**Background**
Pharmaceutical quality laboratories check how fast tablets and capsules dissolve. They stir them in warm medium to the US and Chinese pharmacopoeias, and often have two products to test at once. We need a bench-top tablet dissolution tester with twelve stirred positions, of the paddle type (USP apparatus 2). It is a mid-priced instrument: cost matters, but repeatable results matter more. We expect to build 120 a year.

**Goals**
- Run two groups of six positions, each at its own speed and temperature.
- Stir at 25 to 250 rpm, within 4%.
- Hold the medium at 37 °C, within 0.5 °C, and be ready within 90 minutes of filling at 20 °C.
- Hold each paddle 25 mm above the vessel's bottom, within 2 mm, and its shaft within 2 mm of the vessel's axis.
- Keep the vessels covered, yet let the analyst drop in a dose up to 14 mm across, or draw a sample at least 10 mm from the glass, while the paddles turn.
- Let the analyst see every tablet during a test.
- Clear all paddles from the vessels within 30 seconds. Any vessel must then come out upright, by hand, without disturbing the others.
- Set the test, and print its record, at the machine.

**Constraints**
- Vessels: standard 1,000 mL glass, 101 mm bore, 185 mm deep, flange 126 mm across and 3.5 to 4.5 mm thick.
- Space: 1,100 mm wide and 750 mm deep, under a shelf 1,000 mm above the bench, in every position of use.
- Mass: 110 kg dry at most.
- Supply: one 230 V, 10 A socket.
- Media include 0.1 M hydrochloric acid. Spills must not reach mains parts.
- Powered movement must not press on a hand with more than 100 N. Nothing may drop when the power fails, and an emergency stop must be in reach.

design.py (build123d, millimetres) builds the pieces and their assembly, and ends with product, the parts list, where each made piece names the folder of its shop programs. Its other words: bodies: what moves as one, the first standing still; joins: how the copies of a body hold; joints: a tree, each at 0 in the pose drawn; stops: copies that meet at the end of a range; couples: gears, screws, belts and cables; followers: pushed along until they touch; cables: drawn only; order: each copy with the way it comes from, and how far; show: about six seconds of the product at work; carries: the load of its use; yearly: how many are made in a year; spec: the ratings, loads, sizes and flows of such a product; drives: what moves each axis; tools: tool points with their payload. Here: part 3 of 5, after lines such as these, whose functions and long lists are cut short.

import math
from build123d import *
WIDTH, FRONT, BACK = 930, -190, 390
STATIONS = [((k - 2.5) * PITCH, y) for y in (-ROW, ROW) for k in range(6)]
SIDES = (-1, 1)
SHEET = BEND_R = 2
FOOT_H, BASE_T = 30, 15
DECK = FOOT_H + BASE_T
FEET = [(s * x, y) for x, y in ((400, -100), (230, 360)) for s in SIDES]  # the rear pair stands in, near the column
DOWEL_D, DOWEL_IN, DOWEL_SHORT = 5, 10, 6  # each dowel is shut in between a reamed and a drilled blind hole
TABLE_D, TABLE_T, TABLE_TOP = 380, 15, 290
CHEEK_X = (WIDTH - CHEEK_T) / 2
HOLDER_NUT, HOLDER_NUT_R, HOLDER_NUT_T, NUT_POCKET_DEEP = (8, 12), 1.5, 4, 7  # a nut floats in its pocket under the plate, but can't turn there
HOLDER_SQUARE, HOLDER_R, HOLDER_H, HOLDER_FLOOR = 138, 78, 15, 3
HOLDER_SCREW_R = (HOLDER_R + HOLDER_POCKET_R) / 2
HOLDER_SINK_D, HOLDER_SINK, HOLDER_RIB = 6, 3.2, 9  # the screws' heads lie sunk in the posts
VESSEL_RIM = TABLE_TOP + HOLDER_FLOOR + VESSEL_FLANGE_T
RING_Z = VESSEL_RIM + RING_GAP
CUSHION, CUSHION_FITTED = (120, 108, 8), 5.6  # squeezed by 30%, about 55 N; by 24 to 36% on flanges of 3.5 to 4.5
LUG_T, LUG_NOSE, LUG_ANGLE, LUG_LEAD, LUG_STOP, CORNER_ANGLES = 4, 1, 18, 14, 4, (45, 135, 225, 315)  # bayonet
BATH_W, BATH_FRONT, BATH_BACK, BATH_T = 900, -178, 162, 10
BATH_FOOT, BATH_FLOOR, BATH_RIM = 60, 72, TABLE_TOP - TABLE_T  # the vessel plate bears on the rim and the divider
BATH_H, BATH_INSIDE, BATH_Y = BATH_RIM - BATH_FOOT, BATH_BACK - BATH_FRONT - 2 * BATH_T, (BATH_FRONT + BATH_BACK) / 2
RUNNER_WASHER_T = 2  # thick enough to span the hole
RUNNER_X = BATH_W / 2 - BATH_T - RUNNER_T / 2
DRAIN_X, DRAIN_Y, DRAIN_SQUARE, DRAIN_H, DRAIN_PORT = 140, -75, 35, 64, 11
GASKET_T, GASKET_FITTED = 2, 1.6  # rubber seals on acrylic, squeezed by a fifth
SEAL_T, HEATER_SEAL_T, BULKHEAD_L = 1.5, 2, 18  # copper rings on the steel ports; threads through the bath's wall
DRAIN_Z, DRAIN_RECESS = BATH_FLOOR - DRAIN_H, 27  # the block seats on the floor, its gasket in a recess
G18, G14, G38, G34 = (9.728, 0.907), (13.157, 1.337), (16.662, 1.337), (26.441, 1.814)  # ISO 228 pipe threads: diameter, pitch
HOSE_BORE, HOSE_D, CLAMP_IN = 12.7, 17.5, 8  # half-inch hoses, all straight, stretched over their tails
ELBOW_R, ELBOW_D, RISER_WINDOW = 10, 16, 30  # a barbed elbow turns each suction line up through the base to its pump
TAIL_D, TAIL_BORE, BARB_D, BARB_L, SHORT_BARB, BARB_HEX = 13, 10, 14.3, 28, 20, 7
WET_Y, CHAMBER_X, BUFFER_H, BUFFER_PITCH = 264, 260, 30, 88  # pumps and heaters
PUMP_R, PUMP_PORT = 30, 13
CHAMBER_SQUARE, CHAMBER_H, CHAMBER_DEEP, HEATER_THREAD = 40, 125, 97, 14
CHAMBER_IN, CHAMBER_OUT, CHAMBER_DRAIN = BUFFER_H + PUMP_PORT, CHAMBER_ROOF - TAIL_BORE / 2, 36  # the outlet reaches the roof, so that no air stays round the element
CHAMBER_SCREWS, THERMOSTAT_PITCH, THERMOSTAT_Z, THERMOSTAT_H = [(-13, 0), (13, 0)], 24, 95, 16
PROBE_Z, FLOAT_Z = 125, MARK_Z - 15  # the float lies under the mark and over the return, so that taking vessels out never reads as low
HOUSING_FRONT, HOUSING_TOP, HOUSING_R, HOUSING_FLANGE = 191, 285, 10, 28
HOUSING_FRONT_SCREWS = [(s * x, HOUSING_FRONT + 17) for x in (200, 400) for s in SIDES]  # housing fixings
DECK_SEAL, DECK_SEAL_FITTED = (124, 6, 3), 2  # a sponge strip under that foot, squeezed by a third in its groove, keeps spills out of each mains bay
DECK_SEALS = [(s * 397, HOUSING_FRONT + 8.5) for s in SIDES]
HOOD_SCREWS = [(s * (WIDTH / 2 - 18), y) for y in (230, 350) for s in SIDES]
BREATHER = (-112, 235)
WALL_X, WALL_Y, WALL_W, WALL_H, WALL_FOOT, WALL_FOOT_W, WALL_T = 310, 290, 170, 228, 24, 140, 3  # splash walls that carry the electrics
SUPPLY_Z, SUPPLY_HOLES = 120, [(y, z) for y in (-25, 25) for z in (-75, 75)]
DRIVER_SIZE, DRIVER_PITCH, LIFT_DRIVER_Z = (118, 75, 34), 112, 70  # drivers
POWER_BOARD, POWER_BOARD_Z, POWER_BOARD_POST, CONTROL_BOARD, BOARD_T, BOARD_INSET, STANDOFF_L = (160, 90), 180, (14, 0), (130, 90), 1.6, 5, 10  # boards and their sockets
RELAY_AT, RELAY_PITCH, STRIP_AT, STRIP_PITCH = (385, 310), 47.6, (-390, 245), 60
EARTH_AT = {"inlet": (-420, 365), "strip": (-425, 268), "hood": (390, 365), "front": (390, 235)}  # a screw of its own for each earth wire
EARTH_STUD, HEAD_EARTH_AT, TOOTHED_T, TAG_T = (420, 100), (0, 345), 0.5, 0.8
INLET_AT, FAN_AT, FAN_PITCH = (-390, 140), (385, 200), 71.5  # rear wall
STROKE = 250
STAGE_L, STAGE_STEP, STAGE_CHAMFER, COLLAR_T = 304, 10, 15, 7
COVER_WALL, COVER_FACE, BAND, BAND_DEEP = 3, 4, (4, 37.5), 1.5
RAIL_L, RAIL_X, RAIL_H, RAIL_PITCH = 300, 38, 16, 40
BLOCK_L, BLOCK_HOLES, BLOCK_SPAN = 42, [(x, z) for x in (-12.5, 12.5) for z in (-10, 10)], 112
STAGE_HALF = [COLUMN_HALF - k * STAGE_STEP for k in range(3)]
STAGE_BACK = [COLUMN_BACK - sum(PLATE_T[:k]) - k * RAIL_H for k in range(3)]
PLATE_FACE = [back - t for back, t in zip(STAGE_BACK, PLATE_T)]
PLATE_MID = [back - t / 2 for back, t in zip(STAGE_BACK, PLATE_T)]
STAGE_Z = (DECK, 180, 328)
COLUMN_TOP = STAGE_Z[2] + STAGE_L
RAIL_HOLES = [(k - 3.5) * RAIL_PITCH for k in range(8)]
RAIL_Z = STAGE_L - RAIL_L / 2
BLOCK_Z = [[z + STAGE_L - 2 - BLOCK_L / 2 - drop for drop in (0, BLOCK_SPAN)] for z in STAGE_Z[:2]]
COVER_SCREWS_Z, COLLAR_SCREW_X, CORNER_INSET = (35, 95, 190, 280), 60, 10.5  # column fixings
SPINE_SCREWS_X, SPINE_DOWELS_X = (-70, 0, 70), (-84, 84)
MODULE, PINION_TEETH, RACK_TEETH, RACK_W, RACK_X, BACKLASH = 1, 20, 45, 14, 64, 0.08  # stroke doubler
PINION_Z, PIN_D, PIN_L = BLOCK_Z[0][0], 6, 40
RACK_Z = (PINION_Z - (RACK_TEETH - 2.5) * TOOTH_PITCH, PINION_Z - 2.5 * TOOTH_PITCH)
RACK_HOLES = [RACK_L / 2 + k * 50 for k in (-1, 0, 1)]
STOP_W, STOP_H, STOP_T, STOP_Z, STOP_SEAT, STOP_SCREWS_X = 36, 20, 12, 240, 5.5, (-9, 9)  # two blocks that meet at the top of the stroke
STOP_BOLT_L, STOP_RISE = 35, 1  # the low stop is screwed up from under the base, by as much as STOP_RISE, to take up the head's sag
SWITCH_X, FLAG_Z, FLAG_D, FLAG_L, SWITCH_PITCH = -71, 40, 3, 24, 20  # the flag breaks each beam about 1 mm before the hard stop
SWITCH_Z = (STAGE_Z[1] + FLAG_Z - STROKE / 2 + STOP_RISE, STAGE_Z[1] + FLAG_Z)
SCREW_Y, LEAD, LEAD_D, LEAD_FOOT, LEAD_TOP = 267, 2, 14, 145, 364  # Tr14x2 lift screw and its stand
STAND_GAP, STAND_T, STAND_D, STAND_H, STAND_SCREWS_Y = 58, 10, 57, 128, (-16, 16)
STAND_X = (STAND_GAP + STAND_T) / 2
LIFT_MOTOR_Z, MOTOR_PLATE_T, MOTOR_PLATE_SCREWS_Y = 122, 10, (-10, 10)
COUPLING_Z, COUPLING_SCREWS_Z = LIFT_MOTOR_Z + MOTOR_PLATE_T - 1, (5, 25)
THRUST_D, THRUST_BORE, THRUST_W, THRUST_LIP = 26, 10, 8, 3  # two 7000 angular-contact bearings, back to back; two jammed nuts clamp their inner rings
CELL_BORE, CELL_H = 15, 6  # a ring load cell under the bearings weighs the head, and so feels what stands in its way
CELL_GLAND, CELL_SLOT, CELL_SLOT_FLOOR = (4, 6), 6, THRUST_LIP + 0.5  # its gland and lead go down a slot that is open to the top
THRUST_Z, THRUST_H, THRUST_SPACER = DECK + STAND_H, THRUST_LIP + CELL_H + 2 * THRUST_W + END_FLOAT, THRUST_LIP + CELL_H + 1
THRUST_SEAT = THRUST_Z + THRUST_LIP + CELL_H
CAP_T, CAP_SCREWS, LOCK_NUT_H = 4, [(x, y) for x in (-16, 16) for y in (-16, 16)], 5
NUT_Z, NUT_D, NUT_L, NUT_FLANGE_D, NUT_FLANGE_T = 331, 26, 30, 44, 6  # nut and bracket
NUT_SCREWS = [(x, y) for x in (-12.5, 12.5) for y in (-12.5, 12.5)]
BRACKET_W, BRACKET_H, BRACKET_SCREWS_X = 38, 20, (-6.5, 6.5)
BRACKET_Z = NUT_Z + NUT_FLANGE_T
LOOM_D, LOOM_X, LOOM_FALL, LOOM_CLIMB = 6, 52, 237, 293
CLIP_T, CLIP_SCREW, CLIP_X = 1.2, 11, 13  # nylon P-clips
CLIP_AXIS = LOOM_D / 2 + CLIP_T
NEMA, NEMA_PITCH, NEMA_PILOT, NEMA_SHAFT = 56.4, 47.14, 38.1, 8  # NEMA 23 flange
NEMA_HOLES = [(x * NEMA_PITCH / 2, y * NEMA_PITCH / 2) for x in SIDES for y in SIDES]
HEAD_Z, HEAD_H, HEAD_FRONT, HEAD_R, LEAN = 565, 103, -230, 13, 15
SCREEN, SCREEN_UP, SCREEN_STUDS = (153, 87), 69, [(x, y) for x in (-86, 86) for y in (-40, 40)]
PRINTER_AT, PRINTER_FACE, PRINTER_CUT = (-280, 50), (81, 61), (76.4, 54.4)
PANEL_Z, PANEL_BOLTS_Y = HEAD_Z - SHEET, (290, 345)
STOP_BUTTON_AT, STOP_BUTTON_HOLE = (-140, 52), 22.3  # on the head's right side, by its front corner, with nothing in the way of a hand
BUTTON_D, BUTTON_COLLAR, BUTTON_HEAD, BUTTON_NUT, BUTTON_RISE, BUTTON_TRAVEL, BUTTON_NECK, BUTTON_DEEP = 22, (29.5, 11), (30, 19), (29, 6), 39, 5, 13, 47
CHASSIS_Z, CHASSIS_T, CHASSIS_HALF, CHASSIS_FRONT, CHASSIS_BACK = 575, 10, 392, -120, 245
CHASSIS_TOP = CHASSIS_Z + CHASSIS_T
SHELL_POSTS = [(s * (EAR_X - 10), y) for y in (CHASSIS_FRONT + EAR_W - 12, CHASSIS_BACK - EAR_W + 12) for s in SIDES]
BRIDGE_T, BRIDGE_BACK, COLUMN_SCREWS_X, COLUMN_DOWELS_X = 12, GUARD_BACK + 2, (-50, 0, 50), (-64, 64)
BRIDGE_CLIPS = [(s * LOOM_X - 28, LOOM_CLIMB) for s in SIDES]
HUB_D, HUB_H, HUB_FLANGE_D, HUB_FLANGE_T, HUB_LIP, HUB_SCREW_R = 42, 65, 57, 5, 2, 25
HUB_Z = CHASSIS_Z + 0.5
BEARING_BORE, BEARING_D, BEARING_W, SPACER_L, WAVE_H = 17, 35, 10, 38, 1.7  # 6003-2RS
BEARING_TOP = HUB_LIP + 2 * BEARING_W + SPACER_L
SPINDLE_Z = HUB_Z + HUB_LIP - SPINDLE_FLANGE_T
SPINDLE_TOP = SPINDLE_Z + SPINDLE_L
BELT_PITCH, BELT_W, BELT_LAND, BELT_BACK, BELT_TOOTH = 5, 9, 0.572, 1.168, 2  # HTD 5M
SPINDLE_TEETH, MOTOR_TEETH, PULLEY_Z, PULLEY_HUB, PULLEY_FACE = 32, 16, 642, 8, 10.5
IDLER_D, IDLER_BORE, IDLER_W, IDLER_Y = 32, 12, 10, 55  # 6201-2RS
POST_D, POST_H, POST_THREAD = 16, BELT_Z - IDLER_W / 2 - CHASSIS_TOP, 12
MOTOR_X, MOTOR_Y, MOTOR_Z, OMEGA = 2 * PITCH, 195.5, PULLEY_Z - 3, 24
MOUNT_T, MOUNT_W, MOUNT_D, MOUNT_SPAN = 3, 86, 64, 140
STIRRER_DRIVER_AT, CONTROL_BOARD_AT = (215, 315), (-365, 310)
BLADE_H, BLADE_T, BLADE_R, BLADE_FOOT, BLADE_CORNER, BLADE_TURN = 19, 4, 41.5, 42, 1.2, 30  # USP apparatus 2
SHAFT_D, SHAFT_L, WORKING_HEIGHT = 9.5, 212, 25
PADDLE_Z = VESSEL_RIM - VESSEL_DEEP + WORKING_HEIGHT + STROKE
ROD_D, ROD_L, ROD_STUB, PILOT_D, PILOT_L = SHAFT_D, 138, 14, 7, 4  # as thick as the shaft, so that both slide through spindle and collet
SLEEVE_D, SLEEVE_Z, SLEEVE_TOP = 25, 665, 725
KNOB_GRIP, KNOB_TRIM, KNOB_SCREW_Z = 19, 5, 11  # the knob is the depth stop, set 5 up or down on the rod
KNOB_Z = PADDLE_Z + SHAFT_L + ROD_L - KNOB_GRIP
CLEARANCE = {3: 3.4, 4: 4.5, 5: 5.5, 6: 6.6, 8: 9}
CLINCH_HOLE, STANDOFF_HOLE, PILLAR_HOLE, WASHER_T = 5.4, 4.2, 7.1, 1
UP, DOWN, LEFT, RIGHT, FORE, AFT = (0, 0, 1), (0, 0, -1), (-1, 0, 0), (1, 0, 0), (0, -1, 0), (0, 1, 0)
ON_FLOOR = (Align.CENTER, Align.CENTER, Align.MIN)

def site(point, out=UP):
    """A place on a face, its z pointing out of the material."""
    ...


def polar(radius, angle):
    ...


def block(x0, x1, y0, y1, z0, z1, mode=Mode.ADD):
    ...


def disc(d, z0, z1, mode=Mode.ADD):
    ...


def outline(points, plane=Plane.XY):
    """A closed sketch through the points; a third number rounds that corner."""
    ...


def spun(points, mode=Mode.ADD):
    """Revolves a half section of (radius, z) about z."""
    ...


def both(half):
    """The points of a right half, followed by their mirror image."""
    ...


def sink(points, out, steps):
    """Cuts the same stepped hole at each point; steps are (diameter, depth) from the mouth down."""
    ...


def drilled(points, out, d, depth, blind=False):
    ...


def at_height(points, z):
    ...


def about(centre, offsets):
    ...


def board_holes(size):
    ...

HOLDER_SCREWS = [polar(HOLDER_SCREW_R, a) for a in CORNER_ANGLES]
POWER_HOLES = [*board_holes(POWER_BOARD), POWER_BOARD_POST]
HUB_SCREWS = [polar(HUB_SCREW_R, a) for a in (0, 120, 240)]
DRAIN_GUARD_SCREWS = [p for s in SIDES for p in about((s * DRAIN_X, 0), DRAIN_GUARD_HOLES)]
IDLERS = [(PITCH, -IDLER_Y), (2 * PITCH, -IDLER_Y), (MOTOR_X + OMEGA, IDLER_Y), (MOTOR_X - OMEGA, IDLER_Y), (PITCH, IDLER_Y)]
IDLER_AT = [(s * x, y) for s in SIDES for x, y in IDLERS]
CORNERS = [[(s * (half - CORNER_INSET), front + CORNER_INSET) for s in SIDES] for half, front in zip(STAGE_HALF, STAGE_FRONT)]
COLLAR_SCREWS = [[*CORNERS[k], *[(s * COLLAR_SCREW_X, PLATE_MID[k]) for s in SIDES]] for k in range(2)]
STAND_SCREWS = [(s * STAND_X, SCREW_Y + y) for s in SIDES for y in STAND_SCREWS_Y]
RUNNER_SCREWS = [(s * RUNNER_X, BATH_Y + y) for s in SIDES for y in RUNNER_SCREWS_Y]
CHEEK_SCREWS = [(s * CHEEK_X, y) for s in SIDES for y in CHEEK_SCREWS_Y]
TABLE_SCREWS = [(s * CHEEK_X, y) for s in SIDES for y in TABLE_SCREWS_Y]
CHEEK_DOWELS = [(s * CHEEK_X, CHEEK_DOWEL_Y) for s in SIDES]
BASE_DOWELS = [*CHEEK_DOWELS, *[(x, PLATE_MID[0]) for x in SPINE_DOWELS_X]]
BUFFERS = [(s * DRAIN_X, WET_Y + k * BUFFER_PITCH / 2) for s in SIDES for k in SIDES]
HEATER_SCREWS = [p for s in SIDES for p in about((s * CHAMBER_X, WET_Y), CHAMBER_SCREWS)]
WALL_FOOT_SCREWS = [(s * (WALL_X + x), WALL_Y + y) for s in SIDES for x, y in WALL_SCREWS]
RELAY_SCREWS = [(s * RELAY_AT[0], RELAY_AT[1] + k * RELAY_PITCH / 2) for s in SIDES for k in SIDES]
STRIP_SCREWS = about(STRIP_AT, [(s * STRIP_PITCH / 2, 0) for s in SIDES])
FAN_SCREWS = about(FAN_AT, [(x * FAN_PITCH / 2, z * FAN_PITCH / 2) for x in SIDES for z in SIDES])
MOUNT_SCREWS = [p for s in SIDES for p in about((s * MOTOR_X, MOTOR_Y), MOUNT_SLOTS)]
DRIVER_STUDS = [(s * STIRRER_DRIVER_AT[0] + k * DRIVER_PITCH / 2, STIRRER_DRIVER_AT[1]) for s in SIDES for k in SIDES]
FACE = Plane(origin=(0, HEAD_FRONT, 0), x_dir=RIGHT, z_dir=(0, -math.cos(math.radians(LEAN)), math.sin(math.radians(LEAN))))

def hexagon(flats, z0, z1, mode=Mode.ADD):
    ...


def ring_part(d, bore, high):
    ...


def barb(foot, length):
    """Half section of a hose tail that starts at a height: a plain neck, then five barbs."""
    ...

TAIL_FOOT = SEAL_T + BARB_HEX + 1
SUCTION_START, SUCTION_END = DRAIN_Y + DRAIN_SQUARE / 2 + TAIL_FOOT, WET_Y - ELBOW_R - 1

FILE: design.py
RISER_START, RISER_END = DRAIN_Z + DRAIN_PORT + ELBOW_R + 1, DECK + BUFFER_H - 1
FEED_START, FEED_END = DRAIN_X + PUMP_R + 1, CHAMBER_X - CHAMBER_SQUARE / 2 - TAIL_FOOT
RETURN_START, RETURN_END = BATH_BACK + GASKET_FITTED + BARB_HEX + 1, WET_Y - CHAMBER_SQUARE / 2 - TAIL_FOOT


def make_hose_elbow():
    """Its tails point to -y and +z, and their axes meet in the origin."""
    with BuildPart() as tail:
        spun(barb(0, SHORT_BARB))
        disc(TAIL_BORE, 0, SHORT_BARB, Mode.SUBTRACT)
    with BuildPart() as elbow:
        with BuildSketch(Plane.XZ.offset(ELBOW_R)):
            Circle(ELBOW_D / 2)
            Circle(TAIL_BORE / 2, mode=Mode.SUBTRACT)
        revolve(axis=Axis((0, -ELBOW_R, ELBOW_R), RIGHT), revolution_arc=90)
        with Locations(site((0, -ELBOW_R, 0), FORE), site((0, 0, ELBOW_R))):
            add(tail.part)
    return elbow.part


def make_pump():
    """It stands on its flange; water comes in from below and leaves toward +x."""
    tail = Solid.revolve(outline(barb(0, SHORT_BARB), Plane.XZ).face(), 360, Axis.Z)
    with BuildPart() as pump:
        with BuildSketch():
            SlotOverall(BUFFER_PITCH + 16, 18, rotation=90)
        extrude(amount=4)
        spun([(0, 0), (PUMP_R, 0), (PUMP_R, 28), (25, 30), (25, 95, 4), (0, 95)])
        with Locations(site((0, 0, 0), DOWN), site((PUMP_R - 1, 0, PUMP_PORT), RIGHT)):
            add(tail)
        disc(48, 6, 20, Mode.SUBTRACT)
        disc(TAIL_BORE, -SHORT_BARB, 6, Mode.SUBTRACT)
        drilled([(PUMP_R + SHORT_BARB, 0, PUMP_PORT)], RIGHT, TAIL_BORE, 30)
        drilled([(0, s * BUFFER_PITCH / 2, 4) for s in SIDES], UP, CLEARANCE[4], 4)
    return pump.part


def make_buffer():
    with BuildPart() as buffer:
        disc(15, 0, BUFFER_H)
        disc(4, -10, 0)
        disc(4, BUFFER_H - 7, BUFFER_H, Mode.SUBTRACT)
    return buffer.part


def make_heater():
    with BuildPart() as heater:
        disc(12.5, -87, 0)
        disc(G34[0], -HEATER_THREAD, 0)
        hexagon(32, 0, 10)
        disc(26, 10, 32)
    return heater.part


def make_thermostat():
    with BuildPart() as thermostat:
        with BuildSketch():
            SlotOverall(THERMOSTAT_PITCH + 8, 9)
        extrude(amount=0.8)
        disc(16, 0, THERMOSTAT_H)
        drilled([(s * THERMOSTAT_PITCH / 2, 0, 0.8) for s in SIDES], UP, CLEARANCE[3], 0.8)
    return thermostat.part


def make_drain_coupling():
    reach = BACK - WET_Y - CHAMBER_SQUARE / 2 - SEAL_T
    with BuildPart() as coupling:
        disc(G14[0], -10, 0)
        disc(16, 0, reach - 20)
        hexagon(19, 0, 8)
        disc(21, reach - 20, reach + 10)
        disc(8, -10, reach - 16, Mode.SUBTRACT)
        disc(12, reach - 10, reach + 10, Mode.SUBTRACT)
    return coupling.part


def make_float_switch():
    with BuildPart() as switch:
        disc(G38[0], -BULKHEAD_L, 0)
        hexagon(24, 0, 6)
        disc(8, -24, 12)
        disc(14, -62, -24)
    return switch.part


def make_probe():
    with BuildPart() as probe:
        disc(G18[0], -BULKHEAD_L, 0)
        hexagon(17, 0, 6)
        disc(4, -45, 12)
    return probe.part


def make_power_supply():
    with BuildPart() as supply:
        Box(215, 115, 30, align=ON_FLOOR)
        block(90.5, 107.5, -55, 55, 16, 30, Mode.SUBTRACT)  # terminals
        with BuildSketch(Plane.XY.offset(30)):
            with GridLocations(14, 1, 11, 1):
                SlotOverall(80, 4, rotation=90)
        extrude(amount=-1, mode=Mode.SUBTRACT)
        drilled([(z, y, 0) for y, z in SUPPLY_HOLES], DOWN, 4, 5)
    return supply.part


def make_driver():
    length, width, high = DRIVER_SIZE
    with BuildPart() as driver:
        Box(length + 4, width, 3, align=ON_FLOOR)
        Box(length - 18, width, high, align=ON_FLOOR)
        block(-42, 42, -width / 2, 10 - width / 2, 16, high, Mode.SUBTRACT)  # plug-in terminals
        drilled([(s * DRIVER_PITCH / 2, 0, 3) for s in SIDES], UP, CLEARANCE[4], 3)
    return driver.part


def make_relay():
    with BuildPart() as relay:
        Box(60, 45, 23, align=ON_FLOOR)
        for s in SIDES:
            block(s * 18.5, s * 30, -5.5, 5.5, 3, 23, Mode.SUBTRACT)
        drilled([(s * RELAY_PITCH / 2, 0, 3) for s in SIDES], UP, CLEARANCE[4], 3)
    return relay.part


def make_terminal_strip():
    with BuildPart() as strip:
        Box(STRIP_PITCH + 10, 22, 5, align=ON_FLOOR)
        with GridLocations(8.5, 1, 6, 1):
            Box(7, 22, 16, align=ON_FLOOR)
        drilled([(s * STRIP_PITCH / 2, 0, 5) for s in SIDES], UP, CLEARANCE[3], 5)
    return strip.part


def make_earth_tag():
    with BuildPart() as tag:
        disc(9, 0, TAG_T)
        block(0, 12, -2, 2, 0, TAG_T)
        block(9, 19, -2.5, 2.5, 0, 4.5)
        disc(4.3, 0, 1, Mode.SUBTRACT)
    return tag.part


def make_mains_inlet():
    with BuildPart() as inlet:
        Box(31, 51.5, 3, align=ON_FLOOR)
        with BuildSketch():
            RectangleRounded(27.3, 47.3, 1.2)
        extrude(amount=-26)
        for s in SIDES:  # snaps
            extrude(outline([(s * 13, -SHEET), (s * 14.3, -SHEET), (s * 13, -9)], Plane.XZ), amount=5, both=True)
        block(-12, 12, -21.5, -5.5, -14, 3, Mode.SUBTRACT)
        block(-10, 10, 8, 20, 3, 6)  # rocker
        block(-11, 11, -3, 4, 3, 4)  # fuse drawer
    return inlet.part


def make_cord_plug():
    with BuildPart() as plug:
        block(-12.02, 12.02, -8, 8, -13, 4)
        block(-20, 13, -11, 8, 4, 22)
        with Locations(site((-20, -1.5, 13), LEFT)):  # moulded strain relief
            Cone(7.5, 5, 28, align=ON_FLOOR)
        drilled([(-48, -1.5, 13)], LEFT, 7, 40)
    return plug.part


def make_fan():
    with BuildPart() as fan:
        with BuildSketch():
            RectangleRounded(80, 80, 4)
            Circle(38, mode=Mode.SUBTRACT)
            with GridLocations(FAN_PITCH, FAN_PITCH, 2, 2):
                Circle(2.15, mode=Mode.SUBTRACT)
        extrude(amount=25)
        disc(34, 0, 23)
        block(-39, 39, -2, 2, 0, 2)
        block(-2, 2, -39, 39, 0, 2)
        for a in range(0, 360, 60):
            with Locations(Rot(0, 0, a) * Location((26, 0, 13), (45, 0, 0))):
                Box(20, 20, 1.2)
    return fan.part


def rail_section(play):
    w, n = 7.5 + play, 6.3 + play
    return outline(both([(w, -play), (w, 4.5), (n, 5.8), (n, 6.8), (w, 8), (w, 10 + play)]), Plane.XZ)


def make_rail():
    """It runs along y, its underside on z = 0."""
    with BuildPart() as rail:
        extrude(rail_section(0), amount=RAIL_L / 2, both=True)
        sink([(0, y, 10) for y in RAIL_HOLES], UP, [(6, 0), (6, 4.5), (3.5, 4.5), (3.5, 10)])
    return rail.part


def make_rail_block():
    with BuildPart() as carriage:
        block(-16, 16, -13.35, 13.35, 4, RAIL_H)
        block(-15.5, 15.5, -BLOCK_L / 2, BLOCK_L / 2, 4, RAIL_H - 0.6)
        extrude(rail_section(0.05), amount=BLOCK_L, both=True, mode=Mode.SUBTRACT)
        drilled(at_height(BLOCK_HOLES, RAIL_H), UP, 3, 4)
    return carriage.part


def stepper(length, encoder=0):
    """Its flange's face lies on z = 0."""
    with BuildPart() as motor:
        block(-NEMA / 2, NEMA / 2, -NEMA / 2, NEMA / 2, -length, 0)
        chamfer(motor.edges().filter_by(Axis.Z), 4)
        for x, y in NEMA_HOLES:
            block(x - math.copysign(4.8, x), 2 * x, y - math.copysign(4.8, y), 2 * y, -length, -5, Mode.SUBTRACT)
        disc(NEMA_PILOT, 0, 1.6)
        if encoder:
            disc(42, -length - encoder, -length)
        drilled(at_height(NEMA_HOLES, 0), UP, 5.1, 5)
        disc(NEMA_SHAFT + 0.1, 6 - length, 1.6, Mode.SUBTRACT)
        disc(30.4, 11.9 - length, -9.9, Mode.SUBTRACT)
    return motor.part


def stepper_rotor(length):
    with BuildPart() as rotor:
        disc(NEMA_SHAFT, 6.1 - length, 21)
        disc(30, 12 - length, -10)
        block(NEMA_SHAFT / 2 - 0.5, NEMA_SHAFT, -4, 4, 6, 21, Mode.SUBTRACT)
    return rotor.part


def make_coupling():
    with BuildPart() as coupling:
        disc(25, 0, 30)
        for z in (9.5, 19.5):
            spun([(10, z), (12.5, z), (12.5, z + 1), (10, z + 1)], Mode.SUBTRACT)
        disc(NEMA_SHAFT, 0, 30, Mode.SUBTRACT)
        drilled([(12.5, 0, z) for z in COUPLING_SCREWS_Z], RIGHT, 4, 12.5)
    return coupling.part


def make_lead_screw():
    with BuildPart() as screw:
        top = THRUST_SEAT + 2 * THRUST_W - LEAD_FOOT
        spun([(0, 0), (NEMA_SHAFT / 2, 0), (NEMA_SHAFT / 2, 16), (THRUST_BORE / 2, 16), (THRUST_BORE / 2, top), (LEAD_D / 2, top), (LEAD_D / 2, LEAD_TOP - LEAD_FOOT), (0, LEAD_TOP - LEAD_FOOT)])
        block(NEMA_SHAFT / 2 - 0.5, NEMA_SHAFT, -4, 4, 0, 14, Mode.SUBTRACT)
    return screw.part


def make_load_cell():
    """Its raised rim bears on the bearing's outer ring only."""
    with BuildPart() as cell:
        add(ring_part(THRUST_D - 0.1, CELL_BORE, CELL_H))
        disc(THRUST_D - 4, CELL_H - 0.5, CELL_H, Mode.SUBTRACT)
        with Locations(site((1 - THRUST_D / 2, 0, CELL_H / 2), LEFT)):
            disc(CELL_GLAND[0], 0, CELL_GLAND[1] + 1)
    return cell.part


def make_lead_nut():
    with BuildPart() as part:
        disc(NUT_FLANGE_D, 0, NUT_FLANGE_T)
        disc(NUT_D, 0, NUT_L)
        disc(LEAD_D + 0.1, 0, NUT_L, Mode.SUBTRACT)
        drilled(at_height(NUT_SCREWS, NUT_FLANGE_T), UP, 4, NUT_FLANGE_T)
    return part.part


def make_limit_switch():
    with BuildPart() as switch:
        Box(SWITCH_PITCH + 6, 8, 2.5, align=ON_FLOOR)
        Box(13, 8, 12, align=ON_FLOOR)
        block(-2.5, 2.5, -4, 4, 2.5, 12, Mode.SUBTRACT)
        drilled([(s * SWITCH_PITCH / 2, 0, 2.5) for s in SIDES], UP, CLEARANCE[3], 2.5)
    return switch.part


def pitch_radius(teeth):
    return teeth * BELT_PITCH / (2 * math.pi)


def pulley(teeth, bore, hub):
    r, foot = pitch_radius(teeth) - BELT_LAND, PULLEY_HUB + 1
    groove = outline([(0.4, 1.9), (-BELT_TOOTH - 0.16, 1.1), (-BELT_TOOTH - 0.16, -1.1), (0.4, -1.9)])
    with BuildPart() as wheel:
        with BuildSketch(Plane.XY.offset(foot)):
            Circle(r)
            with PolarLocations(r, teeth):
                add(groove, mode=Mode.SUBTRACT)
        extrude(amount=PULLEY_FACE)
        disc(hub, 0, PULLEY_HUB)
        for z in (PULLEY_HUB, foot + PULLEY_FACE):
            disc(2 * r + 4, z, z + 1)
        disc(bore, 0, 30, Mode.SUBTRACT)
        drilled([(hub / 2, 0, PULLEY_HUB / 2 + 1)], RIGHT, 4, hub / 2)
    return wheel.part


def set_screw(length):
    with BuildPart() as screw:
        spun([(0, -length), (1.25, -length), (2, 0.75 - length), (2, 0), (0, 0)])
        hexagon(2, -2, 0, Mode.SUBTRACT)
    return screw.part


def belt_runs():
    """The right belt's pitch line, anticlockwise. For each wheel: centre, radius (negative on an idler), the angle at which the belt meets it, its wrap, and the length up to there."""
    big, back = pitch_radius(SPINDLE_TEETH), -IDLER_D / 2 - BELT_BACK
    front, rear = STATIONS[3:6], STATIONS[9:12]
    wheels = [(front[0], big), (IDLERS[0], back), (front[1], big), (IDLERS[1], back), (front[2], big), (rear[2], big), (IDLERS[2], back),
              ((MOTOR_X, MOTOR_Y), pitch_radius(MOTOR_TEETH)), (IDLERS[3], back), (rear[1], big), (IDLERS[4], back), (rear[0], big)]
    spans = []
    for (a, ra), (b, rb) in zip(wheels, wheels[1:] + wheels[:1]):
        gap = math.dist(a, b)
        spans.append((math.atan2(b[1] - a[1], b[0] - a[0]) - math.asin((rb - ra) / gap) - math.pi / 2, math.sqrt(gap ** 2 - (rb - ra) ** 2)))
    runs, length = [], 0
    for (centre, r), (meets, _), (leaves, span) in zip(wheels, spans[-1:] + spans, spans):
        wrap = math.copysign(math.copysign(1, r) * (leaves - meets) % (2 * math.pi), r)
        runs.append((centre, r, meets, wrap, length))
        length += r * wrap + span
    return runs, length


BELT_RUNS, BELT_L = belt_runs()
BELT_TEETH = round(BELT_L / BELT_PITCH)


def on_belt(along, out):
    """The point at a length along the pitch line, and a distance outside it."""
    (x, y), r, meets, wrap, start = [run for run in BELT_RUNS if run[4] <= along % BELT_L][-1]
    past = along % BELT_L - start
    angle, straight = meets + min(past, r * wrap) / r, max(past - r * wrap, 0)
    return x + (r + out) * math.cos(angle) - straight * math.sin(angle), y + (r + out) * math.sin(angle) + straight * math.cos(angle)


def pulley_turn(centre):
    """The angle at which a pulley of the right belt has a groove under a tooth."""
    _, r, meets, wrap, start = next(run for run in BELT_RUNS if run[0] == centre)
    step = BELT_L / BELT_TEETH
    return math.degrees(meets + (round((start + r * wrap / 2) / step) * step - start) / r)


def make_belt():
    tooth = ((-1.6, BELT_LAND), (-0.8, BELT_LAND + BELT_TOOTH), (0.8, BELT_LAND + BELT_TOOTH), (1.6, BELT_LAND))
    with BuildPart() as belt:
        with BuildSketch():
            with BuildLine():
                for run, after in zip(BELT_RUNS, BELT_RUNS[1:] + BELT_RUNS[:1]):
                    arc = [on_belt(run[4] + k * run[1] * run[3] / 2, BELT_BACK) for k in range(3)]
                    ThreePointArc(*arc)
                    Line(arc[2], on_belt(after[4], BELT_BACK))
            make_face()
            Polygon(*[on_belt(k * BELT_L / BELT_TEETH + s, -deep) for k in range(BELT_TEETH) for s, deep in tooth], align=None, mode=Mode.SUBTRACT)
        extrude(amount=BELT_W / 2, both=True)
    return belt.part


def make_screen():
    """Its glass lies on z = 0 and looks toward +z."""
    with BuildPart() as screen:
        block(-90.5, 90.5, -48, 48, -6, 0)
        block(-70, 70, -38, 38, -15, -6)
        sink(at_height(SCREEN_STUDS, 0), UP, [(5, 0), (5, 1), (CLEARANCE[3], 1), (CLEARANCE[3], 6)])
    return screen.part


def make_printer():
    """Its flange's back lies on z = 0."""
    w, h = PRINTER_CUT[0] / 2 - 0.2, PRINTER_CUT[1] / 2 - 0.2
    with BuildPart() as printer:
        with BuildSketch():
            RectangleRounded(*PRINTER_FACE, 3)
        extrude(amount=4)
        fillet(printer.edges().group_by(Axis.Z)[-1], 1)
        block(-w, w, -h, h, -50, 0)
        for s in SIDES:  # side clips
            extrude(outline([(s * (w - 1), -SHEET), (s * (w + 0.8), -SHEET), (s * (w - 1), -12)], Plane.XZ), amount=6, both=True)
        with BuildSketch(Plane.XY.offset(4)):
            for y, size in ((-2.5, (74, 46)), (-4, (23, 16))):  # paper door and its latch
                with Locations((0, y)):
                    Rectangle(*size)
                    Rectangle(size[0] - 1.2, size[1] - 1.2, mode=Mode.SUBTRACT)
            with Locations((33, 24.5)):  # lamp and feed key
                Circle(2.3)
        extrude(amount=-1.5, mode=Mode.SUBTRACT)
        block(-31, 31, 19.2, 20.6, -4, 4, Mode.SUBTRACT)  # paper slot
        block(-37, 37, -26.2, -24.4, 1, 4, Mode.SUBTRACT)  # the door's hinge gap
        with BuildSketch(Plane.XY.offset(4)):  # nail grip under the latch
            SlotArc(ThreePointArc((-10.5, -12), (0, -13.8), (10.5, -12)), 2)
        extrude(amount=-3, mode=Mode.SUBTRACT)
    return printer.part


def make_stop_button_body():
    """Its collar seats on z = 0."""
    with BuildPart() as body:
        disc(BUTTON_COLLAR[0], 0, BUTTON_COLLAR[1])
        fillet(body.edges().group_by(Axis.Z)[-1], 1.2)
        disc(BUTTON_D, -BUTTON_NECK, 0)
        disc(0.82 * BUTTON_D + 0.3, BUTTON_COLLAR[1] - BUTTON_TRAVEL - 1, BUTTON_COLLAR[1], Mode.SUBTRACT)
    return body.part

def make_stop_button_head():
    (d, high), arrows = BUTTON_HEAD, 0.19 * BUTTON_HEAD[0]
    with BuildPart() as head:
        spun([(0, BUTTON_RISE - high), (d / 2, BUTTON_RISE - high, 1.5), (d / 2, BUTTON_RISE, high / 2), (0, BUTTON_RISE)])
        disc(0.82 * BUTTON_D, BUTTON_COLLAR[1] - 0.8, BUTTON_RISE - high)
        with BuildSketch(Plane.XY.offset(BUTTON_RISE)):  # arrows that show the way to turn
            for a in (0, 120, 240):
                SlotArc(CenterArc((0, 0), arrows, a, 60), 0.035 * d)
                with Locations(Location(polar(arrows, a), a + 30)):
                    RegularPolygon(0.07 * d, 3)
        extrude(amount=-0.7, mode=Mode.SUBTRACT)
    return head.part


def make_stop_button_nut():
    d, high = BUTTON_NUT
    with BuildPart() as ring:
        with BuildSketch(Plane.XY.offset(-SHEET)):
            Circle(d / 2)
            Circle(BUTTON_D / 2, mode=Mode.SUBTRACT)
            with PolarLocations(d / 2, 12):
                Circle(0.05 * d, mode=Mode.SUBTRACT)
        extrude(amount=-high)
    return ring.part


def make_stop_button_contacts():
    with BuildPart() as contacts:
        with BuildSketch(Plane.XY.offset(-BUTTON_NECK)):
            RectangleRounded(BUTTON_COLLAR[0], BUTTON_COLLAR[0], 2)
        extrude(amount=-6)
        for s in SIDES:
            block(s * 0.15, s * 9.85, -19, 19, -BUTTON_DEEP, -BUTTON_NECK - 6)
        with Locations((0, 0, 8 - BUTTON_DEEP)), GridLocations(10, 38, 2, 2):  # the wires go in at the blocks' ends
            Box(4.5, 12, 4.5, mode=Mode.SUBTRACT)
        with Locations((0, 0, -BUTTON_DEEP)), GridLocations(10, 28, 2, 2):  # sunk terminal screws
            Cylinder(3.25, 6, mode=Mode.SUBTRACT)
            disc(5.5, 1, 3.4)
            block(-2.75, 2.75, -0.5, 0.5, 0.2, 1.8, Mode.SUBTRACT)
    return contacts.part


def make_cable_clip():
    """The cable runs along y, and the screw stands toward +x."""
    with BuildPart() as clip:
        with BuildSketch(Plane.XZ):
            with Locations((0, CLIP_AXIS)):
                Circle(CLIP_AXIS)
            Rectangle(CLIP_SCREW + 5, 2 * CLIP_T, align=(Align.MIN, Align.MIN))
            with Locations((0, CLIP_AXIS)):
                Circle(LOOM_D / 2, mode=Mode.SUBTRACT)
        extrude(amount=5, both=True)
        drilled([(CLIP_SCREW, 0, 2 * CLIP_T)], UP, 4.4, 2 * CLIP_T)
    return clip.part


# ================================================================ where every copy stands
def sites(points, z, out=UP):
    return [site((*p, z), out) for p in points]


def raised(places, z):
    return [place * Pos(0, 0, z) for place in places]


def stations(z, out=UP, offsets=((0, 0),)):
    return sites([p for centre in STATIONS for p in about(centre, offsets)], z, out)


def lid_sites(z, out=UP):
    return [Pos(x, y, z) * Rot(0, 0, 180 * (y < 0)) * site((0, 0, 0), out) for x, y in STATIONS]


def on_face(x, up, out=0):
    return Pos(0, 0, HEAD_Z) * Location(FACE) * Pos(x, up, out)


def facing(turn, teeth, way):
    """The turn of a pulley, by whole teeth, that brings its set screw nearest to a direction."""
    step = 360 / teeth
    return turn + round((way - turn) / step) * step


def belt_turn(x, y, teeth, way):
    turn = pulley_turn((abs(x), y))
    return Rot(0, 0, facing(turn if x > 0 else 180 - turn, teeth, way))


PULLEYS = [Pos(x, y, PULLEY_Z) * belt_turn(x, y, SPINDLE_TEETH, math.copysign(90, y)) for x, y in STATIONS]
MOTOR_TURNS = [Pos(s * MOTOR_X, MOTOR_Y, 0) * belt_turn(s * MOTOR_X, MOTOR_Y, MOTOR_TEETH, 90) for s in SIDES]
WALLS = [Pos(s * WALL_X, WALL_Y, DECK) * Rot(0, 0, 90 - s * 90) for s in SIDES]
RAILS = [site((s * RAIL_X, PLATE_FACE[k], STAGE_Z[k] + RAIL_Z), FORE) for k in range(2) for s in SIDES]
SPINDLE_BEARINGS = [HUB_Z + HUB_LIP, HUB_Z + BEARING_TOP - BEARING_W]
HALF_CHAMBER, PUMP_Z, SUCTION_Z = CHAMBER_SQUARE / 2, DECK + BUFFER_H, DRAIN_Z + DRAIN_PORT
BRIDGE_TOP, STAND_FRONT = COLUMN_TOP + BRIDGE_T, SCREW_Y - STAND_D / 2
SCREW_AXIS = Pos(0, SCREW_Y, 0) * Rot(0, 0, -90)
INLET = site((INLET_AT[0], BACK, INLET_AT[1]), AFT)
STOP_BUTTON = Pos(0, 0, HEAD_Z) * site((WIDTH / 2, *STOP_BUTTON_AT), RIGHT)
EARTH_SEATS = [*[Pos(*p, DECK) * Rot(0, 0, 90 * (name == "strip")) for name, p in EARTH_AT.items()], Pos(*HEAD_EARTH_AT, BRIDGE_TOP) * Rot(0, 0, 180)]
STUD_SEATS = [site((EARTH_STUD[0], BACK - SHEET, EARTH_STUD[1]), FORE) * Rot(0, 0, -90), site((EARTH_STUD[0], HOUSING_FRONT + SHEET, EARTH_STUD[1]), AFT) * Rot(0, 0, 90)]
CLIPS = [*[site((s * CLIP_X, STAND_FRONT, THRUST_Z + THRUST_H / 2), FORE) * Rot(0, 0, 90 - s * 90) for s in SIDES], *[Pos(*p, BRIDGE_TOP) * Rot(0, 0, -90) for p in BRIDGE_CLIPS]]
STOPS = [site((0, PLATE_FACE[0], STOP_Z + STOP_H / 2), FORE), site((0, STAGE_BACK[1], STOP_Z - STOP_H / 2), AFT)]
SUPPLY_SEATS = [WALLS[1] * site((0, y, SUPPLY_Z + z), LEFT) for y, z in SUPPLY_HOLES]
TAIL_PORTS = [p for s in SIDES for p in (site((s * (CHAMBER_X - HALF_CHAMBER), WET_Y, DECK + CHAMBER_IN), (-s, 0, 0)), site((s * CHAMBER_X, WET_Y - HALF_CHAMBER, DECK + CHAMBER_OUT), FORE),
                                         site((s * DRAIN_X, DRAIN_Y + DRAIN_SQUARE / 2, SUCTION_Z), AFT))]
PLUG_PORTS = [site((s * (CHAMBER_X + HALF_CHAMBER), WET_Y, DECK + CHAMBER_IN), (s, 0, 0)) for s in SIDES]
DRAIN_PORTS = [site((s * CHAMBER_X, WET_Y + HALF_CHAMBER, DECK + CHAMBER_DRAIN), AFT) for s in SIDES]
HEATER_PORTS = sites([(s * CHAMBER_X, WET_Y) for s in SIDES], DECK + CHAMBER_H)
RETURN_PORTS, FLOAT_PORTS, PROBE_PORTS = ([site((s * x, BATH_BACK, z), AFT) for s in SIDES] for x, z in ((CHAMBER_X, DECK + CHAMBER_OUT), (DRAIN_X, FLOAT_Z), (DRAIN_X, PROBE_Z)))
SQUEEZE, INSIDE_BATH = (GASKET_T - GASKET_FITTED) / 2, Pos(0, 0, -BATH_T) * Rot(180, 0, 0)
AT = {
    "Base plate": [Pos(0, 0, FOOT_H)],
    "Foot": sites(FEET, 0),
    "Foot nut": sites(FEET, FOOT_H, DOWN),
    "Stop nut": [site((0, PLATE_MID[1], FOOT_H), DOWN)],
    "Stop bolt": [site((0, PLATE_MID[1], STAGE_Z[1] - STROKE / 2 - STOP_BOLT_L), DOWN)],
    "Base dowel": sites(BASE_DOWELS, DECK - DOWEL_IN),
    "Drain guard": [Pos(s * DRAIN_X, 0, FOOT_H) * Rot(0, 180, 0) for s in SIDES],
    "Drain guard screw": sites(DRAIN_GUARD_SCREWS, FOOT_H - SHEET, DOWN),
    "Earth washer": [*EARTH_SEATS, *STUD_SEATS],
    "Earth tag": raised([*EARTH_SEATS, *STUD_SEATS], TOOTHED_T),
    "Earth screw": raised(EARTH_SEATS, TOOTHED_T + TAG_T),
    "Earth stud": raised(STUD_SEATS, -SHEET),
    "Earth nut": raised(STUD_SEATS, TOOTHED_T + TAG_T),
    # lift drive
    "Stand cheek": sites([(s * STAND_X, SCREW_Y) for s in SIDES], DECK),
    "Stand foot screw": sites(STAND_SCREWS, FOOT_H, DOWN),
    "Motor plate": [Pos(0, SCREW_Y, LIFT_MOTOR_Z)],
    "Motor plate screw": [site((s * (STAND_GAP / 2 + STAND_T), SCREW_Y + y, LIFT_MOTOR_Z + MOTOR_PLATE_T / 2), (s, 0, 0)) for s in SIDES for y in MOTOR_PLATE_SCREWS_Y],
    "Lift motor": [Pos(0, SCREW_Y, LIFT_MOTOR_Z)],
    "Lift rotor": [SCREW_AXIS * Pos(0, 0, LIFT_MOTOR_Z)],
    "Lift motor screw": sites(about((0, SCREW_Y), NEMA_HOLES), LIFT_MOTOR_Z - 5, DOWN),
    "Coupling": [SCREW_AXIS * Pos(0, 0, COUPLING_Z)],
    "Coupling screw": [SCREW_AXIS * site((NEMA_SHAFT / 2 + 7.5, 0, COUPLING_Z + z), RIGHT) for z in COUPLING_SCREWS_Z],
    "Bearing block": [Pos(0, SCREW_Y, THRUST_Z)],
    "Bearing block screw": sites(STAND_SCREWS, THRUST_Z + THRUST_H),
    "Load cell": [Pos(0, SCREW_Y, THRUST_Z + THRUST_LIP)],
    "Thrust outer ring": [Pos(0, SCREW_Y, THRUST_SEAT + k * THRUST_W) for k in range(2)],
    "Thrust inner ring": [Pos(0, SCREW_Y, THRUST_SEAT + k * THRUST_W) for k in range(2)],
    "Bearing cap": [Pos(0, SCREW_Y, THRUST_Z + THRUST_H)],
    "Cap screw": sites(about((0, SCREW_Y), CAP_SCREWS), THRUST_Z + THRUST_H + CAP_T),
    "Lead screw": [SCREW_AXIS * Pos(0, 0, LEAD_FOOT)],
    "Thrust spacer": [site((0, SCREW_Y, THRUST_SEAT), DOWN)],
    "Lead screw lock nut": [site((0, SCREW_Y, THRUST_SEAT - THRUST_SPACER - k * LOCK_NUT_H), DOWN) for k in range(2)],
    "Lead nut": [Pos(0, SCREW_Y, NUT_Z)],
    "Lead nut screw": sites(about((0, SCREW_Y), NUT_SCREWS), BRACKET_Z + BRACKET_H),
    "Cable clip": CLIPS,
    "Clip screw": [clip * Pos(CLIP_SCREW, 0, 2 * CLIP_T) for clip in CLIPS],
    # column
    "Spine": [Pos(0, 0, STAGE_Z[0])],
    "Spine screw": sites([(x, PLATE_MID[0]) for x in SPINE_SCREWS_X], FOOT_H, DOWN),
    "Middle plate": [Pos(0, 0, STAGE_Z[1])],
    "Inner plate": [Pos(0, 0, STAGE_Z[2])],
    "Rail": RAILS,
    "Rail screw": [rail * Pos(0, y, 5.5) for rail in RAILS for y in RAIL_HOLES],
    "Rail block": [site((s * RAIL_X, PLATE_FACE[k], z), FORE) for k in range(2) for s in SIDES for z in BLOCK_Z[k]],
    "Block screw": [site((s * RAIL_X + x, PLATE_FACE[k + 1] + 5.5, z + dz), FORE) for k in range(2) for s in SIDES for z in BLOCK_Z[k] for x, dz in BLOCK_HOLES],
    "Rack": [Pos(RACK_X, PLATE_FACE[0], RACK_Z[0]) * Rot(0, 0, 180), Pos(RACK_X, STAGE_BACK[2], RACK_Z[1])],
    "Rack screw": [*[site((RACK_X, STAGE_BACK[0] - 8, RACK_Z[0] + z), AFT) for z in RACK_HOLES], *[site((RACK_X, PLATE_FACE[2] + 5, RACK_Z[1] + z), FORE) for z in RACK_HOLES]],
    "Pinion": [site((RACK_X - RACK_W / 2, PLATE_MID[1], PINION_Z), RIGHT)],
    "Pinion pin": [site((STAGE_HALF[1] - COVER_WALL, PLATE_MID[1], PINION_Z), LEFT)],
    "Flag pin": [site((SWITCH_X, PLATE_FACE[1], STAGE_Z[1] + FLAG_Z), AFT)],
    "Lift stop": STOPS,
    "Lift stop screw": [stop * Pos(x, 0, STOP_T - STOP_SEAT) for stop in STOPS for x in STOP_SCREWS_X],
    "Limit switch": [site((SWITCH_X, PLATE_FACE[0], z), FORE) for z in SWITCH_Z],
    "Switch screw": [site((SWITCH_X + s * SWITCH_PITCH / 2, PLATE_FACE[0] - 2.5, z), FORE) for z in SWITCH_Z for s in SIDES],
    "Nut bracket": [Pos(0, SCREW_Y, BRACKET_Z)],
    "Bracket screw": [site((x, STAGE_BACK[1] - 6, BRACKET_Z + BRACKET_H / 2), AFT) for x in BRACKET_SCREWS_X],
    "Outer cover": [Pos(0, 0, STAGE_Z[0])],
    "Middle cover": [Pos(0, 0, STAGE_Z[1])],
    "Inner cover": [Pos(0, 0, STAGE_Z[2])],
    "Cover screw": [site((s * STAGE_HALF[k], PLATE_MID[k], STAGE_Z[k] + z), (s, 0, 0)) * Pos(0, 0, -0.05) for k in range(3) for s in SIDES for z in COVER_SCREWS_Z],
    "Cover foot screw": sites(CORNERS[0], FOOT_H, DOWN),
    "Outer collar": [Pos(0, 0, STAGE_Z[0] + STAGE_L)],
    "Middle collar": [Pos(0, 0, STAGE_Z[1] + STAGE_L)],
    "Collar screw": [p for k in range(2) for p in sites(COLLAR_SCREWS[k], STAGE_Z[k] + STAGE_L + COLLAR_T - 0.05)],
    # rear housing
    "Deck seal": sites(DECK_SEALS, DECK - DECK_SEAL_FITTED),
    "Housing front": [Pos(0, HOUSING_FRONT, DECK)],
    "Housing front screw": sites(HOUSING_FRONT_SCREWS, DECK + SHEET),
    "Grommet": [site((s * DRAIN_X, HOUSING_FRONT, FLOAT_Z), FORE) for s in SIDES],
    "Housing wall": [Pos(0, 0, DECK)],
    "Housing top": [Pos(0, 0, HOUSING_TOP - SHEET)],
    "Hood nut": sites(HOOD_SCREWS, DECK + SHEET),
    "Hood screw": sites(HOOD_SCREWS, FOOT_H, DOWN),
    "Breather": [Pos(*BREATHER, HOUSING_TOP)],
    "Mains inlet": [INLET],
    "Cord plug": [INLET * Pos(0, -13.5, 0)],
    "Fan": [site((FAN_AT[0], BACK - SHEET, FAN_AT[1]), FORE)],
    "Fan screw": [site((x, BACK, z), AFT) for x, z in FAN_SCREWS],
    "Driver wall": WALLS[:1],
    "Supply wall": WALLS[1:],
    "Wall screw": sites(WALL_FOOT_SCREWS, DECK + WALL_T),
    "Power supply": [WALLS[1] * site((WALL_T, 0, SUPPLY_Z), RIGHT) * Rot(0, 0, 90)],
    "Supply washer": SUPPLY_SEATS,
    "Supply screw": raised(SUPPLY_SEATS, WASHER_T),
    "Lift driver": [WALLS[0] * site((WALL_T, 0, LIFT_DRIVER_Z), RIGHT) * Rot(0, 0, 90)],
    "Driver stud": [*[WALLS[0] * site((0, 0, LIFT_DRIVER_Z + s * DRIVER_PITCH / 2), RIGHT) for s in SIDES], *sites(DRIVER_STUDS, PANEL_Z)],
    "Driver nut": [*[WALLS[0] * site((WALL_T + 3, 0, LIFT_DRIVER_Z + s * DRIVER_PITCH / 2), RIGHT) for s in SIDES], *sites(DRIVER_STUDS, HEAD_Z + 3)],
    "Standoff": [*[WALLS[0] * site((0, y, POWER_BOARD_Z + z), RIGHT) for y, z in POWER_HOLES], *sites(about(CONTROL_BOARD_AT, board_holes(CONTROL_BOARD)), PANEL_Z)],
    "Power board": [WALLS[0] * site((STANDOFF_L, 0, POWER_BOARD_Z), RIGHT)],
    "Board screw": [*[WALLS[0] * site((STANDOFF_L + BOARD_T, y, POWER_BOARD_Z + z), RIGHT) for y, z in POWER_HOLES],
                    *sites(about(CONTROL_BOARD_AT, board_holes(CONTROL_BOARD)), PANEL_Z + STANDOFF_L + BOARD_T)],
    "Heater relay": [Pos(s * RELAY_AT[0], RELAY_AT[1], DECK) * Rot(0, 0, 90) for s in SIDES],
    "Relay screw": sites(RELAY_SCREWS, DECK + 3),
    "Terminal strip": [Pos(*STRIP_AT, DECK)],
    "Strip screw": sites(STRIP_SCREWS, DECK + 5),
    # water circuit
    "Pump buffer": sites(BUFFERS, DECK),
    "Pump": [Pos(s * DRAIN_X, WET_Y, PUMP_Z) * Rot(0, 0, 90 - s * 90) for s in SIDES],
    "Pump screw": sites(BUFFERS, PUMP_Z + 4),
    "Heater chamber": sites([(s * CHAMBER_X, WET_Y) for s in SIDES], DECK),
    "Chamber screw": sites(HEATER_SCREWS, FOOT_H, DOWN),
    "Heater seal": HEATER_PORTS,
    "Heater": raised(HEATER_PORTS, HEATER_SEAL_T),
    "Thermostat": [site((s * CHAMBER_X, WET_Y + HALF_CHAMBER, DECK + THERMOSTAT_Z), AFT) for s in SIDES],
    "Thermostat screw": [site((s * CHAMBER_X + k * THERMOSTAT_PITCH / 2, WET_Y + HALF_CHAMBER + 0.8, DECK + THERMOSTAT_Z), AFT) for s in SIDES for k in SIDES],
    "Port seal": [*TAIL_PORTS, *PLUG_PORTS],
    "Port plug": raised(PLUG_PORTS, SEAL_T),
    "Coupling seal": DRAIN_PORTS,
    "Drain coupling": raised(DRAIN_PORTS, SEAL_T),
    "Hose tail": raised(TAIL_PORTS, SEAL_T),
    "Suction hose": [site((s * DRAIN_X, SUCTION_START, SUCTION_Z), AFT) for s in SIDES],
    "Hose elbow": [Pos(s * DRAIN_X, WET_Y, SUCTION_Z) for s in SIDES],
    "Riser hose": [Pos(s * DRAIN_X, WET_Y, RISER_START) for s in SIDES],
    "Feed hose": [site((s * FEED_START, WET_Y, DECK + CHAMBER_IN), (s, 0, 0)) for s in SIDES],
    "Return hose": [site((s * CHAMBER_X, RETURN_START, DECK + CHAMBER_OUT), AFT) for s in SIDES],
    "Hose clamp": raised([p for s in SIDES for p in (
        site((s * DRAIN_X, SUCTION_START, SUCTION_Z), AFT), site((s * DRAIN_X, SUCTION_END, SUCTION_Z), FORE),
        site((s * DRAIN_X, WET_Y, RISER_START)), site((s * DRAIN_X, WET_Y, RISER_END), DOWN),
        site((s * FEED_START, WET_Y, DECK + CHAMBER_IN), (s, 0, 0)), site((s * FEED_END, WET_Y, DECK + CHAMBER_IN), (-s, 0, 0)),
        site((s * CHAMBER_X, RETURN_START, DECK + CHAMBER_OUT), AFT), site((s * CHAMBER_X, RETURN_END, DECK + CHAMBER_OUT), FORE))], CLAMP_IN),
    # bath and vessels
    "Bath floor": [Pos(0, BATH_Y, BATH_FLOOR)],
    "Bath front": [Pos(0, BATH_FRONT + BATH_T / 2, BATH_FOOT)],
    "Bath back": [Pos(0, BATH_BACK - BATH_T / 2, BATH_FOOT)],
    "Bath end": [Pos(s * (BATH_W - BATH_T) / 2, BATH_Y, BATH_FOOT) for s in SIDES],
    "Bath divider": [Pos(0, BATH_Y, BATH_FLOOR + BATH_T)],
    "Bath runner": [Pos(s * RUNNER_X, BATH_Y, DECK) for s in SIDES],
    "Runner washer": sites(RUNNER_SCREWS, FOOT_H, DOWN),
    "Runner screw": sites(RUNNER_SCREWS, FOOT_H - RUNNER_WASHER_T, DOWN),
    "Strainer": [Pos(s * DRAIN_X, DRAIN_Y, BATH_FLOOR + BATH_T) for s in SIDES],
    "Drain gasket": [Pos(s * DRAIN_X, DRAIN_Y, BATH_FLOOR - GASKET_T + SQUEEZE) for s in SIDES],
    "Drain block": [Pos(s * DRAIN_X, DRAIN_Y, DRAIN_Z) for s in SIDES],
    "Wall gasket": raised([*RETURN_PORTS, *FLOAT_PORTS], -SQUEEZE),
    "Return tail": raised(RETURN_PORTS, GASKET_FITTED),
    "Float switch": raised(FLOAT_PORTS, GASKET_FITTED),
    "Wall nut": [port * INSIDE_BATH for port in (*RETURN_PORTS, *FLOAT_PORTS)],
    "Probe gasket": raised(PROBE_PORTS, -SQUEEZE),
    "Temperature probe": raised(PROBE_PORTS, GASKET_FITTED),
    "Probe nut": [port * INSIDE_BATH for port in PROBE_PORTS],
    "Cheek": [Pos(s * CHEEK_X, 0, DECK) for s in SIDES],
    "Cheek screw": sites(CHEEK_SCREWS, FOOT_H, DOWN),
    "Vessel plate": [Pos(0, 0, TABLE_TOP - TABLE_T)],
    "Table dowel": sites(CHEEK_DOWELS, TABLE_TOP - TABLE_T - DOWEL_IN),
    "Table insert": sites(TABLE_SCREWS, TABLE_TOP - TABLE_T),
    "Table screw": sites(TABLE_SCREWS, TABLE_TOP - TABLE_T),
    "Vessel holder": stations(TABLE_TOP),
    "Holder nut": [p * Rot(0, 0, a) * Pos(HOLDER_SCREW_R, 0, 0) for p in stations(TABLE_TOP - TABLE_T + NUT_POCKET_DEEP) for a in CORNER_ANGLES],
    "Holder screw": stations(TABLE_TOP + HOLDER_H - HOLDER_SINK, UP, HOLDER_SCREWS),
    "Vessel": stations(VESSEL_RIM),
    "Lock ring": stations(RING_Z),
    "Ring cushion": stations(VESSEL_RIM - (CUSHION[2] - CUSHION_FITTED) / 2),
    # spindles
    "Hub": stations(HUB_Z),
    "Hub screw": stations(CHASSIS_TOP + HUB_FLANGE_T, UP, HUB_SCREWS),
    "Spindle": stations(SPINDLE_Z),
    "Spindle outer ring": [Pos(x, y, z) for x, y in STATIONS for z in SPINDLE_BEARINGS],
    "Spindle inner ring": [Pos(x, y, z) for x, y in STATIONS for z in SPINDLE_BEARINGS],
    "Spacer": stations(SPINDLE_BEARINGS[0] + BEARING_W),
    "Spindle circlip": stations(HUB_Z + BEARING_TOP),
    "Wave washer": stations(HUB_Z + BEARING_TOP),
    "Hub circlip": stations(HUB_Z + BEARING_TOP + WAVE_H),
    "Spindle pulley": PULLEYS,
    "Pulley screw": [*[p * site((BEARING_BORE / 2 + 6, 0, PULLEY_HUB / 2 + 1), RIGHT) for p in PULLEYS], *[p * site((NEMA_SHAFT / 2 + 5.5, 0, PULLEY_Z + PULLEY_HUB / 2 + 1), RIGHT) for p in MOTOR_TURNS]],
    "Collet": stations(SPINDLE_TOP),
    "Sleeve nut": stations(SLEEVE_Z),
    "Knob": stations(KNOB_Z),
    "Knob screw": stations(KNOB_Z + KNOB_SCREW_Z, AFT, [(0, ROD_D / 2 + 5)]),
    "Drive rod": stations(PADDLE_Z + SHAFT_L),
    "Paddle shaft": [p * Rot(0, 0, BLADE_TURN) for p in stations(PADDLE_Z)],
    "Blade": [p * Rot(0, 0, BLADE_TURN) for p in stations(PADDLE_Z)],
    # belt drives
    "Idler post": sites(IDLER_AT, CHASSIS_TOP),
    "Idler inner ring": sites(IDLER_AT, CHASSIS_TOP + POST_H),
    "Idler outer ring": sites(IDLER_AT, CHASSIS_TOP + POST_H),
    "Idler circlip": sites(IDLER_AT, CHASSIS_TOP + POST_H + IDLER_W),
    "Post screw": sites([*IDLER_AT, *SHELL_POSTS], CHASSIS_Z + 0.05, DOWN),
    "Motor bracket": [Pos(s * MOTOR_X, MOTOR_Y, CHASSIS_TOP) for s in SIDES],
    "Mount washer": sites(MOUNT_SCREWS, CHASSIS_TOP + MOUNT_T),
    "Mount screw": sites(MOUNT_SCREWS, CHASSIS_TOP + MOUNT_T + WASHER_T),
    "Motor nut": [p for s in SIDES for p in sites(about((s * MOTOR_X, MOTOR_Y), NEMA_HOLES), MOTOR_Z + MOUNT_T)],
    "Motor screw": [p for s in SIDES for p in sites(about((s * MOTOR_X, MOTOR_Y), NEMA_HOLES), MOTOR_Z - 5, DOWN)],
    "Stirrer motor": [Pos(s * MOTOR_X, MOTOR_Y, MOTOR_Z) for s in SIDES],
    "Stirrer rotor": [p * Pos(0, 0, MOTOR_Z) for p in MOTOR_TURNS],
